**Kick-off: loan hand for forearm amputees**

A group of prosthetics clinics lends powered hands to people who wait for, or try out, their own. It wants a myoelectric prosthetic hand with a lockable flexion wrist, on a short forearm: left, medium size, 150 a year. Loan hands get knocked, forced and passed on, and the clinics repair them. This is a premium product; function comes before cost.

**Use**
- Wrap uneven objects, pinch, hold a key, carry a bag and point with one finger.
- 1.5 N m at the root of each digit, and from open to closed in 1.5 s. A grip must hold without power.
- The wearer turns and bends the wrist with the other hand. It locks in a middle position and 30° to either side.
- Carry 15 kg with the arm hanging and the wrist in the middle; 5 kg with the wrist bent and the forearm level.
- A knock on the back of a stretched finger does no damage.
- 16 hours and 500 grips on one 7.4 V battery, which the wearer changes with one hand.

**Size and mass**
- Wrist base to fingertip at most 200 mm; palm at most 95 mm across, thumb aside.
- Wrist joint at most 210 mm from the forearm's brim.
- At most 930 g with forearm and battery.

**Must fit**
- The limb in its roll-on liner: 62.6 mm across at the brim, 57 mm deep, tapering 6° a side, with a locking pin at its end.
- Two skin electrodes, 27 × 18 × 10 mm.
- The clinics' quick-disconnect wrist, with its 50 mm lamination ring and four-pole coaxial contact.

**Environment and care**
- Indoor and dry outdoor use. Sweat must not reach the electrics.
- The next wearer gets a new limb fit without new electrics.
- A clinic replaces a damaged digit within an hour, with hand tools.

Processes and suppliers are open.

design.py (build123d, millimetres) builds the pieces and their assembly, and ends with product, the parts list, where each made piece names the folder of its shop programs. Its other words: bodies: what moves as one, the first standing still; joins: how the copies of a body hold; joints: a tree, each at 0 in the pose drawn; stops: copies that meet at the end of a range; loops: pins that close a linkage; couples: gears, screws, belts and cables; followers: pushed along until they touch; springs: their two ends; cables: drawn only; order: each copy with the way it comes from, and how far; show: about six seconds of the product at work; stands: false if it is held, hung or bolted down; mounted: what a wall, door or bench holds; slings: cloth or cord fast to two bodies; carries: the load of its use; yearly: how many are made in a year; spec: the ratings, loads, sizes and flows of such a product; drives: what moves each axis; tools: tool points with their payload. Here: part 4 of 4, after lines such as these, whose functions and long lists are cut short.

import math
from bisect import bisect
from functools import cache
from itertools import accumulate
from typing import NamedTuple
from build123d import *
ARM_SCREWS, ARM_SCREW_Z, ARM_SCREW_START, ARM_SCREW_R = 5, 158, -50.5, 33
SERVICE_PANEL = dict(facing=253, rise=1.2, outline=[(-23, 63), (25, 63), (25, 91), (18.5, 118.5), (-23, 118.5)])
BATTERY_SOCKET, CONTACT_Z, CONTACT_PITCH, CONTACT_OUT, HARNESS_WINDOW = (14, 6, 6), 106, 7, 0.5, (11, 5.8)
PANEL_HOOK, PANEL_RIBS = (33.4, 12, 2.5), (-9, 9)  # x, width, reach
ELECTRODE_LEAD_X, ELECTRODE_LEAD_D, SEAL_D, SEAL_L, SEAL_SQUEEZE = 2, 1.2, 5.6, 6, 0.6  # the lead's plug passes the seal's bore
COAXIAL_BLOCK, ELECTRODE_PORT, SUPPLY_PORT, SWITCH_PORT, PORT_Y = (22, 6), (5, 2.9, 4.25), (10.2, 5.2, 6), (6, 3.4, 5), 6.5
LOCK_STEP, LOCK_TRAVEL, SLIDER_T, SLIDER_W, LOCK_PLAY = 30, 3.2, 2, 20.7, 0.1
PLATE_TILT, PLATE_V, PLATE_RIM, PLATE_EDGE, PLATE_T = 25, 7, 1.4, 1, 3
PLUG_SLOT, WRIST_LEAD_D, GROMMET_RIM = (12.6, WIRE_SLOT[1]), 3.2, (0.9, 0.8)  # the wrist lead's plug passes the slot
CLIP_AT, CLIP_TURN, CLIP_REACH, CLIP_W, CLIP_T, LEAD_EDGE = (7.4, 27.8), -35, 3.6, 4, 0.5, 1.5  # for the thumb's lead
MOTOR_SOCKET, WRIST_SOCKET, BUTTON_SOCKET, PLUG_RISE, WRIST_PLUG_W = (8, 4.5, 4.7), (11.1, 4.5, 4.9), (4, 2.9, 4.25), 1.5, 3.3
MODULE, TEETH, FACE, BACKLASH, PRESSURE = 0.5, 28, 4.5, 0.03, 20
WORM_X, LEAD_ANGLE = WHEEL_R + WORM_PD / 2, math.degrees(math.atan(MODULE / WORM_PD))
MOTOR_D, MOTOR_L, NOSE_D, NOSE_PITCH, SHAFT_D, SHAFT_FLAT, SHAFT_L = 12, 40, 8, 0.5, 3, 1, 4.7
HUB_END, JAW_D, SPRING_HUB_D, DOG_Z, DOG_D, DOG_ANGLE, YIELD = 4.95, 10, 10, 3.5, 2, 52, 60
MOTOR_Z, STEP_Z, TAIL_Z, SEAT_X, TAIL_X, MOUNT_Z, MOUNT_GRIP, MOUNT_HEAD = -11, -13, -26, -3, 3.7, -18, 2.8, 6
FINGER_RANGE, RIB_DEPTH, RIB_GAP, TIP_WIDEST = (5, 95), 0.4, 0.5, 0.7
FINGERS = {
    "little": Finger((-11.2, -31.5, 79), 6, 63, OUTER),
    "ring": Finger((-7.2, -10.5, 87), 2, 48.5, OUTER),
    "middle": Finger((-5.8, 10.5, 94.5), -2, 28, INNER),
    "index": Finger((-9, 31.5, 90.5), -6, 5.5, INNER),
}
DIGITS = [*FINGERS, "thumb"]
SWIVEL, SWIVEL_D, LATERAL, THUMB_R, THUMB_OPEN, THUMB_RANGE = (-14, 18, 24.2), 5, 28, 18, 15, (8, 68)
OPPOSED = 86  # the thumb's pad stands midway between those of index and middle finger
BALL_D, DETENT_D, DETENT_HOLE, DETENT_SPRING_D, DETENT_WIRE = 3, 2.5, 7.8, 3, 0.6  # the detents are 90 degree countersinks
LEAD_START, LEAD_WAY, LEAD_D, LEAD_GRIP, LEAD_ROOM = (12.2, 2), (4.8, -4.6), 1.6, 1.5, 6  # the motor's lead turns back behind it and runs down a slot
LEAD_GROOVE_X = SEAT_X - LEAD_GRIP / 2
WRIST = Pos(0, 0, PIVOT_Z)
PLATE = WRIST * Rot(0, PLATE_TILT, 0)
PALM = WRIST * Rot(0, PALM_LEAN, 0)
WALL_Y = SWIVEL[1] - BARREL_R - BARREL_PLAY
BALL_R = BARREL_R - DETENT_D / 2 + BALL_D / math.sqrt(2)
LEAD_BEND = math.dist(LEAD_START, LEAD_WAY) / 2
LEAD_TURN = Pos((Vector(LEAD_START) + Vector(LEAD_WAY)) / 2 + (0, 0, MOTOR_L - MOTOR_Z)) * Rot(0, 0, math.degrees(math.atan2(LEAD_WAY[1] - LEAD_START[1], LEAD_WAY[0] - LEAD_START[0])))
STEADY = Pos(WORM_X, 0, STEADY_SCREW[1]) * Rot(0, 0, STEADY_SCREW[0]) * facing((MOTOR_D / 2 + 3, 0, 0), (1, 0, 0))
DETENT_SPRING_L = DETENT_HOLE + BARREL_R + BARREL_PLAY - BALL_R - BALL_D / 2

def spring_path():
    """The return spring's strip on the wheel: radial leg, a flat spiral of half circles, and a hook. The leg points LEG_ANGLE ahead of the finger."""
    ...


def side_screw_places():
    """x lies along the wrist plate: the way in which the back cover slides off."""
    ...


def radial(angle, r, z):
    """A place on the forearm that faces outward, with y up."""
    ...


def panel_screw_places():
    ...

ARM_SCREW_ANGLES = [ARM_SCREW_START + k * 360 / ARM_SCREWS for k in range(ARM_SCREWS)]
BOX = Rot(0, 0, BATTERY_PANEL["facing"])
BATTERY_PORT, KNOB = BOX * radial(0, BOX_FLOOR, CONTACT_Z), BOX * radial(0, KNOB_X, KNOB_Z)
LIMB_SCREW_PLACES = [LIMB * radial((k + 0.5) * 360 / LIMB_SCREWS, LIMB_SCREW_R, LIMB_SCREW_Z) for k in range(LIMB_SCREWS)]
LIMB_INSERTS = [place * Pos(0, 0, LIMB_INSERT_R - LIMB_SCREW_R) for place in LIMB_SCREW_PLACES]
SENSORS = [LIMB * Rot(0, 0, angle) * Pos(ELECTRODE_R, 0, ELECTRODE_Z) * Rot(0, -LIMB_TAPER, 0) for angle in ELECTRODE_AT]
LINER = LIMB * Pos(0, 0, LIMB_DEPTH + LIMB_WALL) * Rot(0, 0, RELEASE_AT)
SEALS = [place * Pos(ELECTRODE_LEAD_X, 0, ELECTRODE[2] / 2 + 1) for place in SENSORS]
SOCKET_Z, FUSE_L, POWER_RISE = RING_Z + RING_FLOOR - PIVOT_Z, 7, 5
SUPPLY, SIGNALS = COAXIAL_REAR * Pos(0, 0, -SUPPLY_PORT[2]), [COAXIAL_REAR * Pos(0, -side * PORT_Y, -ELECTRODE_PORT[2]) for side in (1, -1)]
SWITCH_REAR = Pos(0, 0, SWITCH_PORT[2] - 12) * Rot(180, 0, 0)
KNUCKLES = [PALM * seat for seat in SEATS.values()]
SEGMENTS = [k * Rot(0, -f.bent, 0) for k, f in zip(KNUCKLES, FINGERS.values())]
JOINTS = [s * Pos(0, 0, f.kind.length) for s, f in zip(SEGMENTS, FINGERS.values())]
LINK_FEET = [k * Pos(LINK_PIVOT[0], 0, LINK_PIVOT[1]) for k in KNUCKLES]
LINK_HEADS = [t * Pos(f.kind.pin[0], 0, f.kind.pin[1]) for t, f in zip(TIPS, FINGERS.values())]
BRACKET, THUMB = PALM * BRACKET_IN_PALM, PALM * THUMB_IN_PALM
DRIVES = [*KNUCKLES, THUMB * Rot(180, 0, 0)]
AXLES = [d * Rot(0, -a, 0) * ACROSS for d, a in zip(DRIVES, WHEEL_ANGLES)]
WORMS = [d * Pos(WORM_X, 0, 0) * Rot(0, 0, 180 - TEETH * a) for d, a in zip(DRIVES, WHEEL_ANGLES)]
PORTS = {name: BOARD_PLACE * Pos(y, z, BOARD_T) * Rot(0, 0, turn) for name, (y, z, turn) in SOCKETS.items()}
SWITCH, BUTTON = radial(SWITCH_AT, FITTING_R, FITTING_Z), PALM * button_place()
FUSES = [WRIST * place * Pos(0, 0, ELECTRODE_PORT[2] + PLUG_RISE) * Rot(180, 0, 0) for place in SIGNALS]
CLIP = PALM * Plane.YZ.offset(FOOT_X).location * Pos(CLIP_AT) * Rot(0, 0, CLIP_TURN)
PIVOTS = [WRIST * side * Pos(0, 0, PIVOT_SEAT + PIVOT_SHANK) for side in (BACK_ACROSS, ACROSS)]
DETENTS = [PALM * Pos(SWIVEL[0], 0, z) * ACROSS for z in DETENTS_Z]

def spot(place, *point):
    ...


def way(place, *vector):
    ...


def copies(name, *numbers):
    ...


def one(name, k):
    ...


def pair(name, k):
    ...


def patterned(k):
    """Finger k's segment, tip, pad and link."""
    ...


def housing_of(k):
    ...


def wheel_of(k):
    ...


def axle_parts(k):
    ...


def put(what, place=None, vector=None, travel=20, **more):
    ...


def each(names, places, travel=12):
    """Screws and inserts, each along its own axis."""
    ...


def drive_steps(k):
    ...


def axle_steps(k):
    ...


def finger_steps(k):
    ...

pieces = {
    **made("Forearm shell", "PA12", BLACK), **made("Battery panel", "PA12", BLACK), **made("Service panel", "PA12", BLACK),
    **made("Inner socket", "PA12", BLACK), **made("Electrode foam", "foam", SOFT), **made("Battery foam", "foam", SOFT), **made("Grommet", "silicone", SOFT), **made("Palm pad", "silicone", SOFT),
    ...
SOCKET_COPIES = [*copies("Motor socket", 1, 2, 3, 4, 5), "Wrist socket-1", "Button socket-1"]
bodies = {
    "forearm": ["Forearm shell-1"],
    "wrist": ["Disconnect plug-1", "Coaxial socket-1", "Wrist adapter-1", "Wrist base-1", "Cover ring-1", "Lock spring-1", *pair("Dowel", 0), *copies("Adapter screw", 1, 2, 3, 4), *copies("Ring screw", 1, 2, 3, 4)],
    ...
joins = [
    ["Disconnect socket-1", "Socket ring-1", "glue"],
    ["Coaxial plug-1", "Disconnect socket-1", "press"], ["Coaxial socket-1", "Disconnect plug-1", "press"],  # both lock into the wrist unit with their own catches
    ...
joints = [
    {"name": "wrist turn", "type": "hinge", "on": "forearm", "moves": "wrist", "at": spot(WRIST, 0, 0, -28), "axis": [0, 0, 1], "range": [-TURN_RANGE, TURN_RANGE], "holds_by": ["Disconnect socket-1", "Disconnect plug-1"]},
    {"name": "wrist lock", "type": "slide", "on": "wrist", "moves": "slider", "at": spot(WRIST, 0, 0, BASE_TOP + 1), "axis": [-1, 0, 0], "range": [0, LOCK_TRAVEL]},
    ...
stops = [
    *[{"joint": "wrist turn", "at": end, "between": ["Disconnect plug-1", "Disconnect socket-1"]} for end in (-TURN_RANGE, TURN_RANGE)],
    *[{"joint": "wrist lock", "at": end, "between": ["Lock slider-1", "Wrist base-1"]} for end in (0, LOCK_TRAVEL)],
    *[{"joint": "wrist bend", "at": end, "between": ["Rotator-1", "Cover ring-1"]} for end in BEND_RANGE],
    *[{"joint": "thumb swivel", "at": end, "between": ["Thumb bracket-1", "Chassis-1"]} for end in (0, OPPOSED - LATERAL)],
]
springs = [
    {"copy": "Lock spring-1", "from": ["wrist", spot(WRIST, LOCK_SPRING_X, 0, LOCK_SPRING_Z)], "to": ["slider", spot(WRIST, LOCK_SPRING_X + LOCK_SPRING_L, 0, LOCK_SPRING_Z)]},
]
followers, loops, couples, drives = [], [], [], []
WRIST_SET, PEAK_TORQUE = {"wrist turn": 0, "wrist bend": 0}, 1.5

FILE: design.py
# Each greased ball presses with 14 N on a flank of 45 degrees: 0.29 N m for the three and 0.41 with friction, against 0.11 from the gaiter and the thumb's weight
for k, place in enumerate(DETENTS):
    name, ball, floor = f"detent {k + 1}", one("Detent ball", k), WALL_Y - DETENT_HOLE
    bodies[name] = [ball]
    joints.append({"name": name, "type": "slide", "on": "palm", "moves": name, "at": spot(place, 0, 0, SWIVEL[1] - BALL_R), "axis": [0, -1, 0], "range": [0, 0.8]})
    springs.append({"copy": one("Detent spring", k), "from": ["palm", spot(place, 0, 0, floor)], "to": [name, spot(place, 0, 0, floor + DETENT_SPRING_L)]})
    followers.append({"joint": name, "between": [ball, "Thumb bracket-1"], "toward": -1})

for k, digit in enumerate(DIGITS):
    carrier = "palm" if k < 4 else "thumb"
    bodies[f"{digit} worm"] = [one("Worm", k), one("Motor shaft", k)]
    joints.append({"name": f"{digit} worm", "type": "hinge", "on": carrier, "moves": f"{digit} worm", "at": spot(WORMS[k]), "axis": way(WORMS[k], 0, 0, 1)})
    couples.append({"follows": f"{digit} worm", "drive": digit, "ratio": -TEETH, "between": [one("Worm", k), wheel_of(k)]})
    # Gearhead and worm, 980:1: 12,500 rpm give 76 deg/s. At 73%, 30% for the worm with its thrust guides and 95% for the bushes, 7.6 mN m at 1.4 A give 1.55 N m, and 2.2 mN m for good give 0.45
    # The worm locks itself, and holds grip and load without current. At 1.5 N m the throated bronze teeth bear 580 MPa on their flanks, of 680 allowed by ISO 14521, and 62 in shear at the root, of 92
    # A digit that is forced open shears its cross pin at 4.4 N m, with 180 MPa at the roots; a finger that is fully open rests on its stop
    drives.append({"joint": digit, "by": [one("Gearmotor", k), one("Motor shaft", k)], "rated": 0.45, "peak": PEAK_TORQUE, "speed": 76})
    joins += [[name, housing_of(k), "press"] for name in pair("Axle bush", k)] + [[one("Cross pin", k), one("Axle", k), "press"]]

for k, (digit, finger) in enumerate(FINGERS.items()):
    segment, tip, pad, rod_ = patterned(k)
    axis, travel = way(KNUCKLES[k], 0, -1, 0), [end - finger.bent for end in FINGER_RANGE]
    bodies[f"{digit} wheel"] = [wheel_of(k), one("Return spring", k)]
    bodies[f"{digit} segment"] = [segment, *axle_parts(k), one("Pivot sleeve", k), one("Joint screw", k)]
    bodies[f"{digit} tip"] = [tip, pad, one("Tip screw", k), one("Link pin", k + 4)]
    bodies[f"{digit} link"] = [rod_]
    joints += [
        {"name": digit, "type": "hinge", "on": "palm", "moves": f"{digit} wheel", "at": spot(KNUCKLES[k]), "axis": axis, "range": travel, "after": {**WRIST_SET, f"{digit} yield": 0}},
        {"name": f"{digit} yield", "type": "hinge", "on": f"{digit} wheel", "moves": f"{digit} segment", "at": spot(KNUCKLES[k]), "axis": axis, "range": [0, YIELD], "after": {**WRIST_SET, digit: travel[0]}},
        {"name": f"{digit} middle joint", "type": "hinge", "on": f"{digit} segment", "moves": f"{digit} tip", "at": spot(JOINTS[k]), "axis": axis},
        {"name": f"{digit} link", "type": "hinge", "on": "palm", "moves": f"{digit} link", "at": spot(LINK_FEET[k]), "axis": axis},
    ]
    loops.append({"between": [f"{digit} link", f"{digit} tip"], "at": spot(LINK_HEADS[k]), "axis": axis})
    stops += [{"joint": f"{digit} yield", "at": end, "between": [one("Cross pin", k), wheel_of(k)]} for end in (0, YIELD)]
    stops.append({"joint": digit, "at": travel[0], "between": [segment, housing_of(k)]})
    springs.append({"copy": one("Return spring", k), "from": [f"{digit} wheel", spot(AXLES[k], *(spring_path()[-1] @ 1))], "to": [f"{digit} segment", spot(AXLES[k], *(spring_path()[0] @ 0))]})
    joins += [[pad, tip, "overmould"], [one("Wheel cap", k), housing_of(k), "glue"], [one("Link pin", k), housing_of(k), "press"], [one("Link pin", k + 4), tip, "press"]]

# Metal threads without a locking patch, the motors' noses among them, get a drop of thread locker; worms, guides, bushes and detents get molybdenum grease
# For service the hand stays on its wrist: five screws free the back cover, and all plugs then lie open. Under the palm's pad one screw frees each finger
OVER_PLATE = [way(PALM, 10, 0, 0), way(PLATE, 25, 0, 0)]
order = [
    *[step for k in range(4) for step in finger_steps(k)],
    {"group": "thumb tip", "steps": [put("Thumb shell-1"), put("Thumb pad-1", THUMB, (-1, 0, 1), 14)]},
    {"group": "thumb", "steps": [
        *drive_steps(4), put("Thumb wheel-1", DRIVES[4], (-1, 0, 0), 20), put("Thumb bracket-1", BRACKET, (-1, 0, 0), 25), *axle_steps(4),
        put("@thumb tip", THUMB, (0, 0, 1), 45), put("Thumb screw-1", THUMB, (-1, 0, 0), 10), put("Steady screw-1", THUMB * STEADY, (0, 0, 1), 5),
    ]},
    {"group": "back", "steps": [put("Back cover-1"), *each(copies("Insert", 1, 2, 3, 4, 5), [PALM * p for p in side_screw_places()], 5), put("Back button-1", BUTTON, (0, 0, 1), 8), put("Panel nut-2", BUTTON, (0, 0, -1), 5)]},
    {"group": "foot", "steps": [put("Rotator-1"), *[put(what, PLATE, (0, 0, 1), 10) for what in (pair("Dowel", 1), "Wrist plate-1", copies("Plate screw", 1, 2, 3, 4))]]},
    {"group": "board", "steps": [put("Control board-1"), put(SOCKET_COPIES, PALM, (1, 0, 0), 5)]},
    {"group": "hand", "steps": [
        put("Chassis-1"), put(pair("Dowel", 2), PLATE, (0, 0, -1), 8), put(copies("Detent spring", 1, 2, 3), PALM, (0, 1, 0), 22), put(copies("Detent ball", 1, 2, 3), PALM, (0, 1, 0), 18),
        put("Palm shell-1", PALM, (-1, 0, 0), 28), put(pair("Palm screw", 0), PALM, (-1, 0, 0), 10),
        put("@thumb", BRACKET, (1, 0, 0), 35), put("Swivel pin-1", PALM, (0, 0, -1), 38), put("Gaiter-1", in_place="opened"),
        put("@foot", PLATE, (0, 0, -1), 10), put(copies("Foot screw", 1, 2, 3), PLATE, (0, 0, -1), 10),
        put("@board", path=[way(PALM, 15, 0, 0), way(PLATE, 15, 0, 0)]), put(copies("Board screw", 1, 2, 3), PALM, (1, 0, 0), 15),
        *[step for k, digit in enumerate(FINGERS) for step in (put(f"@{digit} finger", path=[way(KNUCKLES[k], 12, 0, 0), way(KNUCKLES[k], 0, 0, 70)]), put(one("Finger screw", k), PALM, (-1, 0, 0), 16))],
        put(copies("Motor plug", 1, 2, 3, 4), PALM, (1, 0, 0), 30), put("Motor plug-5", path=OVER_PLATE),
        put("Lead clip-1", CLIP, (0, 0, 1), 12), put("Clip screw-1", CLIP, (0, 0, 1), 8), put("Palm pad-1", PALM, (-1, 0, 0), 6),
    ]},
    {"group": "limb", "steps": [
        put("Inner socket-1"), *each(copies("Arm insert", 1, 2, 3, 4), LIMB_INSERTS, 6), put("Liner lock-1", LINER, (0, 0, 1), 12), put("Lock funnel-1", LINER, (0, 0, -1), 60),
        *[put(one("Lead seal", k), path=[way(place, 0, 0, -SEAL_L - 3), way(place, -16, 0, 0)]) for k, place in enumerate(SEALS)],
        *[put(one(name, k), place, (-1, 0, 0), 16) for k, place in enumerate(SENSORS) for name in ("Electrode foam", "Electrode")],
    ]},
    put("Forearm shell-1"), put("Knob insert-2", KNOB, (0, 0, 1), 8), put("Battery socket-1", BATTERY_PORT, (0, 0, 1), 35), put("Battery foam-1", path=[way(BOX, 0, -4, 0), way(BOX, 30, 0, 0)]),
    put("Power switch-1", SWITCH, (0, 0, 1), 16), put("Panel nut-1", SWITCH, (0, 0, -1), 11), put("Switch plug-1", path=[way(SWITCH, 0, 0, -5), [-8, -8, 95]]),
    put("@limb", WRIST, (0, 0, -1), 80), *each(copies("Brim screw", 1, 2, 3, 4), LIMB_SCREW_PLACES, 8),
    # The leads reach out of the shell's top, and are plugged in there. For service, five screws free the ring with all that it carries
    {"group": "disconnect", "steps": [
        put("Socket ring-1"), put(["Disconnect socket-1", "Disconnect plug-1"], WRIST, (0, 0, 1), 22), put("Coaxial plug-1", WRIST, (0, 0, -1), 20),
        put([*pair("Electrode plug", 0), "Supply plug-1"], WRIST, (0, 0, -1), 8), put(pair("Electrode fuse", 0), WRIST, (0, 0, -1), 8),
    ]},
    put("@disconnect", WRIST, (0, 0, 1), 40), *each(copies("Forearm screw", 1, 2, 3, 4, 5), [radial(angle, ARM_SCREW_R, ARM_SCREW_Z) for angle in ARM_SCREW_ANGLES], 8),
    put("Coaxial socket-1", WRIST, (0, 0, 1), 20),
    put("Service panel-1", radial(SERVICE_PANEL["facing"], 0, 0), (0, 0, 1), 15), *each(pair("Panel screw", 0), panel_screw_places()),
    *[put(what, WRIST, (0, 0, 1), 22) for what in ("Wrist adapter-1", copies("Adapter screw", 1, 2, 3, 4), pair("Dowel", 0), "Wrist base-1")],
    {"group": "lock", "steps": [put("Lock slider-1"), put("Spring guide-1", WRIST, (1, 0, 0), 12), put("Lock spring-1", WRIST, (-1, 0, 0), 8)]},
    *[put(what, WRIST, (0, 0, 1), 22) for what in ("@lock", "Cover ring-1", copies("Ring screw", 1, 2, 3, 4))],
    # The wrist lead stands up from the coaxial socket. The hand, still open at the back, is lowered over it, and its plug passes the slots in rotator and plate
    put("@hand", WRIST, (0, 0, 1), 22, aside={name: [-LOCK_TRAVEL, 0, 0] for name in bodies["slider"]}),
    *each(pair("Pivot pin", 0), PIVOTS, 15),
    put("Grommet-1", path=[way(PLATE, 0, 0, PLATE_T + 0.5), way(PLATE, 25, 0, 0)]), put("Wrist plug-1", path=OVER_PLATE), put("Button plug-1", PALM, (1, 0, 0), 30),
    put("@back", PLATE, (1, 0, 0), 40), *each(copies("Cover screw", 1, 2, 3, 4, 5), [PALM * p for p in side_screw_places()], 6),
    {"group": "panel", "steps": [put("Battery panel-1"), put("Knob insert-1", KNOB, (0, 0, 1), 6)]},
    put("Battery-1", KNOB, (0, 0, 1), 35), put("@panel", path=[way(BOX, 0.4, 0, -PANEL_HOOK[2] - 0.3), way(BOX, 15, 0, 0)]), put("Panel knob-1", KNOB, (0, 0, 1), 14),
]


def cable(d, finish, *stations):
    """Stations: body, frame, point, direction."""
    return {"d": d, "finish": finish, "through": [[name, spot(frame, *point), way(frame, *Vector(heading).normalized())] for name, frame, point, heading in stations]}


def into_plug(port, size=MOTOR_SOCKET, pole=0):
    return ("palm", PORTS[port], (pole, 0, size[2] + PLUG_RISE), (0, 0, -1))


def from_motor(k):
    return ("palm", DRIVES[k], (WORM_X, 0, MOTOR_Z - MOTOR_L), (0, 0, -1))


def in_palm(point, heading):
    return ("palm", PALM, point, heading)


def in_arm(point, heading, frame=Location()):
    return ("forearm", frame, point, heading)


def at_plug(place, size, pole, heading):
    return in_arm((pole, 0, size[2] + POWER_RISE), (0, 0, heading), place)


def from_battery(side):
    return in_arm((side * CONTACT_PITCH / 2, 0, -BATTERY_SOCKET[2]), (0, 0, -1), BATTERY_PORT)


# Of an electrode's lead: points and directions
SERVICE_LOOP = [
    ((4.5, 29, 75), (0, -0.1, 1)), ((4.5, 24, 122), (0, -0.1, 1)), ((11, 21, 129), (1, -0.4, 0)), ((17.5, 19, 122), (0, 0, -1)),
    ((19, 19, 96), (0, 0, -1)), ((13, 16, 89), (-1, -0.5, 0)), ((7, 13, 96), (-0.1, -0.1, 1)),
]

# Rails
#   7.4 V, which U1 limits to 4.2 A: battery with its 5 A fuse > sprung pins (6 A) > power switch (8 A) > coaxial contacts (8 A) > wrist lead, two AWG 24 cores each way > J1, two poles of 2.5 A each way > 5 A fuse > Q1
#   The wrist lead crosses the wrist's axis between the two pivot pins, so bending the wrist doesn't pull it. The forearm's leads end in keyed plugs, and reach out of the shell's top
#   3.3 V, 60 mA: regulator U7, for controller U1, radio U8, the bridges' logic and the encoders
#   A day of 16 h and 500 grips takes 960 + 400 of the battery's 2000 mAh. It is charged off the arm, so no mains adapter can reach the wearer
# Motors and encoders, 3.6 ohm, held to 1.4 A each on bridges of 1.8 A and plugs of 2 A; that takes 5.5 V, and 4.2 A leave 6.6. The worms lock themselves, so there are no brakes
#   All five close together, and U1 then tightens them three at a time, for 0.3 s each
#   little U2 and J2, ring U3 and J3, middle U4 and J4, index U5 and J5, thumb U6 and J6; six wires each, two for the motor and four for its encoder
#   The fingers' leads are flat ribbons; the thumb's is round, and held in the thumb's shell and by a clip on the chassis. Between them lie 68 mm, of which the opposed, open thumb takes 53
# Electrodes: each fed from the coaxial plug's 7.4 V through a 0.1 A fuse; their signals pass its other two poles and the wrist lead to two inputs of U1. Each lead has 95 mm to spare, for drawing the inner socket out
# Back button: J7; it pulls the sleep line of all five bridges low, and U1 then keeps them off. Its wires have a loop for taking the cover off
cables = [
    cable(1.5, "red plastic", from_battery(-1), in_arm((7, 0.5, 97), (0.1, 0.2, -1)), in_arm((7, 6, 88), (0, 0.4, -1)), at_plug(SWITCH * SWITCH_REAR, SWITCH_PORT, 1.3, -1)),
    cable(
        1.5, "red plastic", at_plug(SWITCH * SWITCH_REAR, SWITCH_PORT, -1.3, 1), in_arm((10, 0, 79), (0, -1, 0)), in_arm((20, -10, 78), (1, 0, 0)), in_arm((30, 2, 88), (0, 0.6, 1)),
        in_arm((24, 5, 116), (-0.4, 0, 1)), in_arm((10, 2, 127), (-1, -0.2, 0.5)), at_plug(WRIST * SUPPLY, SUPPLY_PORT, 2.5, -1),
    ),
    cable(
        1.5, "black plastic", from_battery(1), in_arm((5, -6.5, 98), (0.1, 0, -1)), in_arm((15, -5, 90), (1, 0, 0)), in_arm((23, -5, 98), (0, 0, 1)),
        in_arm((19, -4, 114), (-0.6, 0, 1)), in_arm((5, -2, 125), (-1, 0.2, 0.7)), at_plug(WRIST * SUPPLY, SUPPLY_PORT, -2.5, -1),
    ),
    *[cable(
        ELECTRODE_LEAD_D, "grey plastic", in_arm((0, 0, -1), (0, 0, 1), seal), in_arm((0, 0, 12), (0, 0, 1), seal),
        *[in_arm((x, side * y, z), (u, side * v, w)) for (x, y, z), (u, v, w) in SERVICE_LOOP], in_arm((0, 0, -FUSE_L), (0, 0, 1), fuse),
    ) for seal, fuse, side in zip(SEALS, FUSES, (1, -1))],
    cable(
        WRIST_LEAD_D, "black plastic", ("wrist", WRIST, (0, 0, -24), (0, 0, 1)), ("wrist", WRIST, (-2.5, 0, -8), (-0.05, 0, 1)), ("palm", PLATE, (0, 0, PLATE_V), (0, 0, 1)), ("palm", PLATE, (0, 0, PLATE_V + PLATE_T), (0, 0, 1)),
        in_palm((-6.4, 0.7, 14.9), (-0.05, 0.2, 1)), in_palm((-1.1, 4.6, 25.1), (1, 0.45, 0.6)), in_palm((8.7, 4.6, 27.8), (0.9, -0.35, 0)), in_palm((14.5, -0.3, 27.1), (0.6, -1, -0.25)),
        in_palm((16, -7.4, 25.2), (-0.15, -1, -0.3)), in_palm((12.6, -13.8, 23.4), (-1, -0.9, -0.3)), in_palm((4.1, -16.7, 22), (-1, 0.05, -0.05)), into_plug("wrist", WRIST_SOCKET),
    ),
    cable(0.9, "grey plastic", from_motor(0), in_palm((-0.5, -22.4, 24.8), (0.1, 1, 0)), in_palm((-1.5, -18.2, 28.2), (-0.45, 0.2, 1)), into_plug("little")),
    cable(0.9, "grey plastic", from_motor(1), in_palm((-0.5, -9.8, 31), (-1, -0.35, -0.3)), into_plug("ring")),
    cable(0.9, "grey plastic", from_motor(2), in_palm((1.5, 0.5, 34.5), (-0.35, -0.8, -0.5)), into_plug("middle")),
    cable(0.9, "grey plastic", from_motor(3), in_palm((0.5, 21.5, 35.5), (-0.1, -1, 0)), in_palm((-2, 8, 35), (-0.2, -1, 0)), into_plug("index")),

    cable(
        LEAD_D, "grey plastic", *[("thumb", THUMB * LEAD_TURN, (x * LEAD_BEND, 0, z * LEAD_BEND), (z, 0, -x)) for x, z in ((-1, 0), (0, 1), (1, 0))], ("thumb", THUMB, (*LEAD_WAY, 41), (0, 0, -1)),
        *[("thumb", THUMB, (x, LEAD_WAY[1], z), heading) for x, z, heading in ((-2.4, 29, (-1, 0, -1)), (LEAD_GROOVE_X, 25.4, (0, 0, -1)), (LEAD_GROOVE_X, 19, (0, 0, -1)), (-8.9, 14, (-1, 0, 0)))],
        in_palm((-8.5, 26, 36.9), (1, -0.1, -0.85)), in_palm((-1.8, 25.5, 26.2), (0.5, -0.2, -1)), in_palm((7.7, 21, 20.3), (1, -0.65, 0.35)), in_palm((11.2, 16.1, 29.5), (-0.4, -0.2, 1)), in_palm((2, 14.8, 33.6), (-1, -0.15, -0.35)),
        *[("palm", CLIP, (CLIP_REACH, side * CLIP_W / 2, LEAD_D / 2 + CLIP_T), (0, -1, 0)) for side in (1, -1)],
        in_palm((-2.5, 7.5, 22.2), (0.2, -1, -0.85)), in_palm((-1.8, 2.2, 20.5), (-0.1, -1, -0.05)), in_palm((-4.2, -2, 20.8), (-1, -0.75, 0.1)), into_plug("thumb"),
    ),
    *[cable(
        0.8, finish, ("palm", BUTTON, (0, -y, -6), (0, 0, -1)), in_palm((8, -6, 32 - y), (0.2, 1, 0.2)), in_palm((10.5, y, 42), (0, 0.1, 1)), in_palm((8, y, 54), (-0.4, 0, 1)), in_palm((3, y, 57.5), (-1, 0, 0)),
        in_palm((-3, y, 48), (-0.1, 0.1, -1)), into_plug("button", BUTTON_SOCKET, y),
    ) for y, finish in ((-0.5, "black plastic"), (0.5, "white plastic"))],
]


def grasp(bent, thumb):
    fingers = {digit: angle - finger.bent for (digit, finger), angle in zip(FINGERS.items(), bent)}
    return {**fingers, **{f"{digit} yield": 0 for digit in FINGERS}, "thumb": THUMB_OPEN - thumb}


product = {
    "name": "Myoelectric prosthetic hand with flexion wrist",
    "yearly": 150,
    "pieces": pieces,
    "bodies": bodies,
    "joins": joins,
    "joints": joints,
    "stops": stops,
    "loops": loops,
    "couples": couples,
    "followers": followers,
    "springs": springs,
    "slings": [["Gaiter-1", "palm", "thumb"]],  # a boot that stretches between its lip, bedded in the palm shell's channel, and its bead in the thumb's groove: both in RTV silicone, which cures onto the boot and keys into the primed sintered faces
    "cables": cables,
    "drives": drives,
    "tools": [{"on": patterned(k)[0], "at": spot(SEGMENTS[k], -8, 0, 20), "payload_kg": 15 / 4} for k in range(4)],  # the wrist's 15 kg, on a handle in a hook grip
    "order": order,
    "show": [
        {"move": grasp([5] * 4, 50), "seconds": 0.9},
        {"move": {"thumb swivel": OPPOSED - LATERAL, "wrist lock": LOCK_TRAVEL}, "seconds": 0.6},
        {"move": {"wrist bend": LOCK_STEP, "wrist turn": 60}, "seconds": 0.8},
        {"move": {"wrist lock": 0}, "seconds": 0.2},
        {"move": grasp([90, 90, 52, 50.5], 16), "seconds": 1.2},
        {"move": grasp([5] * 4, 60), "seconds": 1.2},
        {"move": {**grasp([80] * 4, 50), "wrist turn": 0}, "seconds": 1.1},
    ],
    "stands": False,
    "mounted": ["Forearm shell-1"],
    "carries": [{"on": ["Chassis-1"], "newtons": 50}],
    "spec": {
        "grams": 930,
        "volts": 7.4,
        "loads": [{"joint": digit, "newton_metres": PEAK_TORQUE} for digit in DIGITS],
    },
}
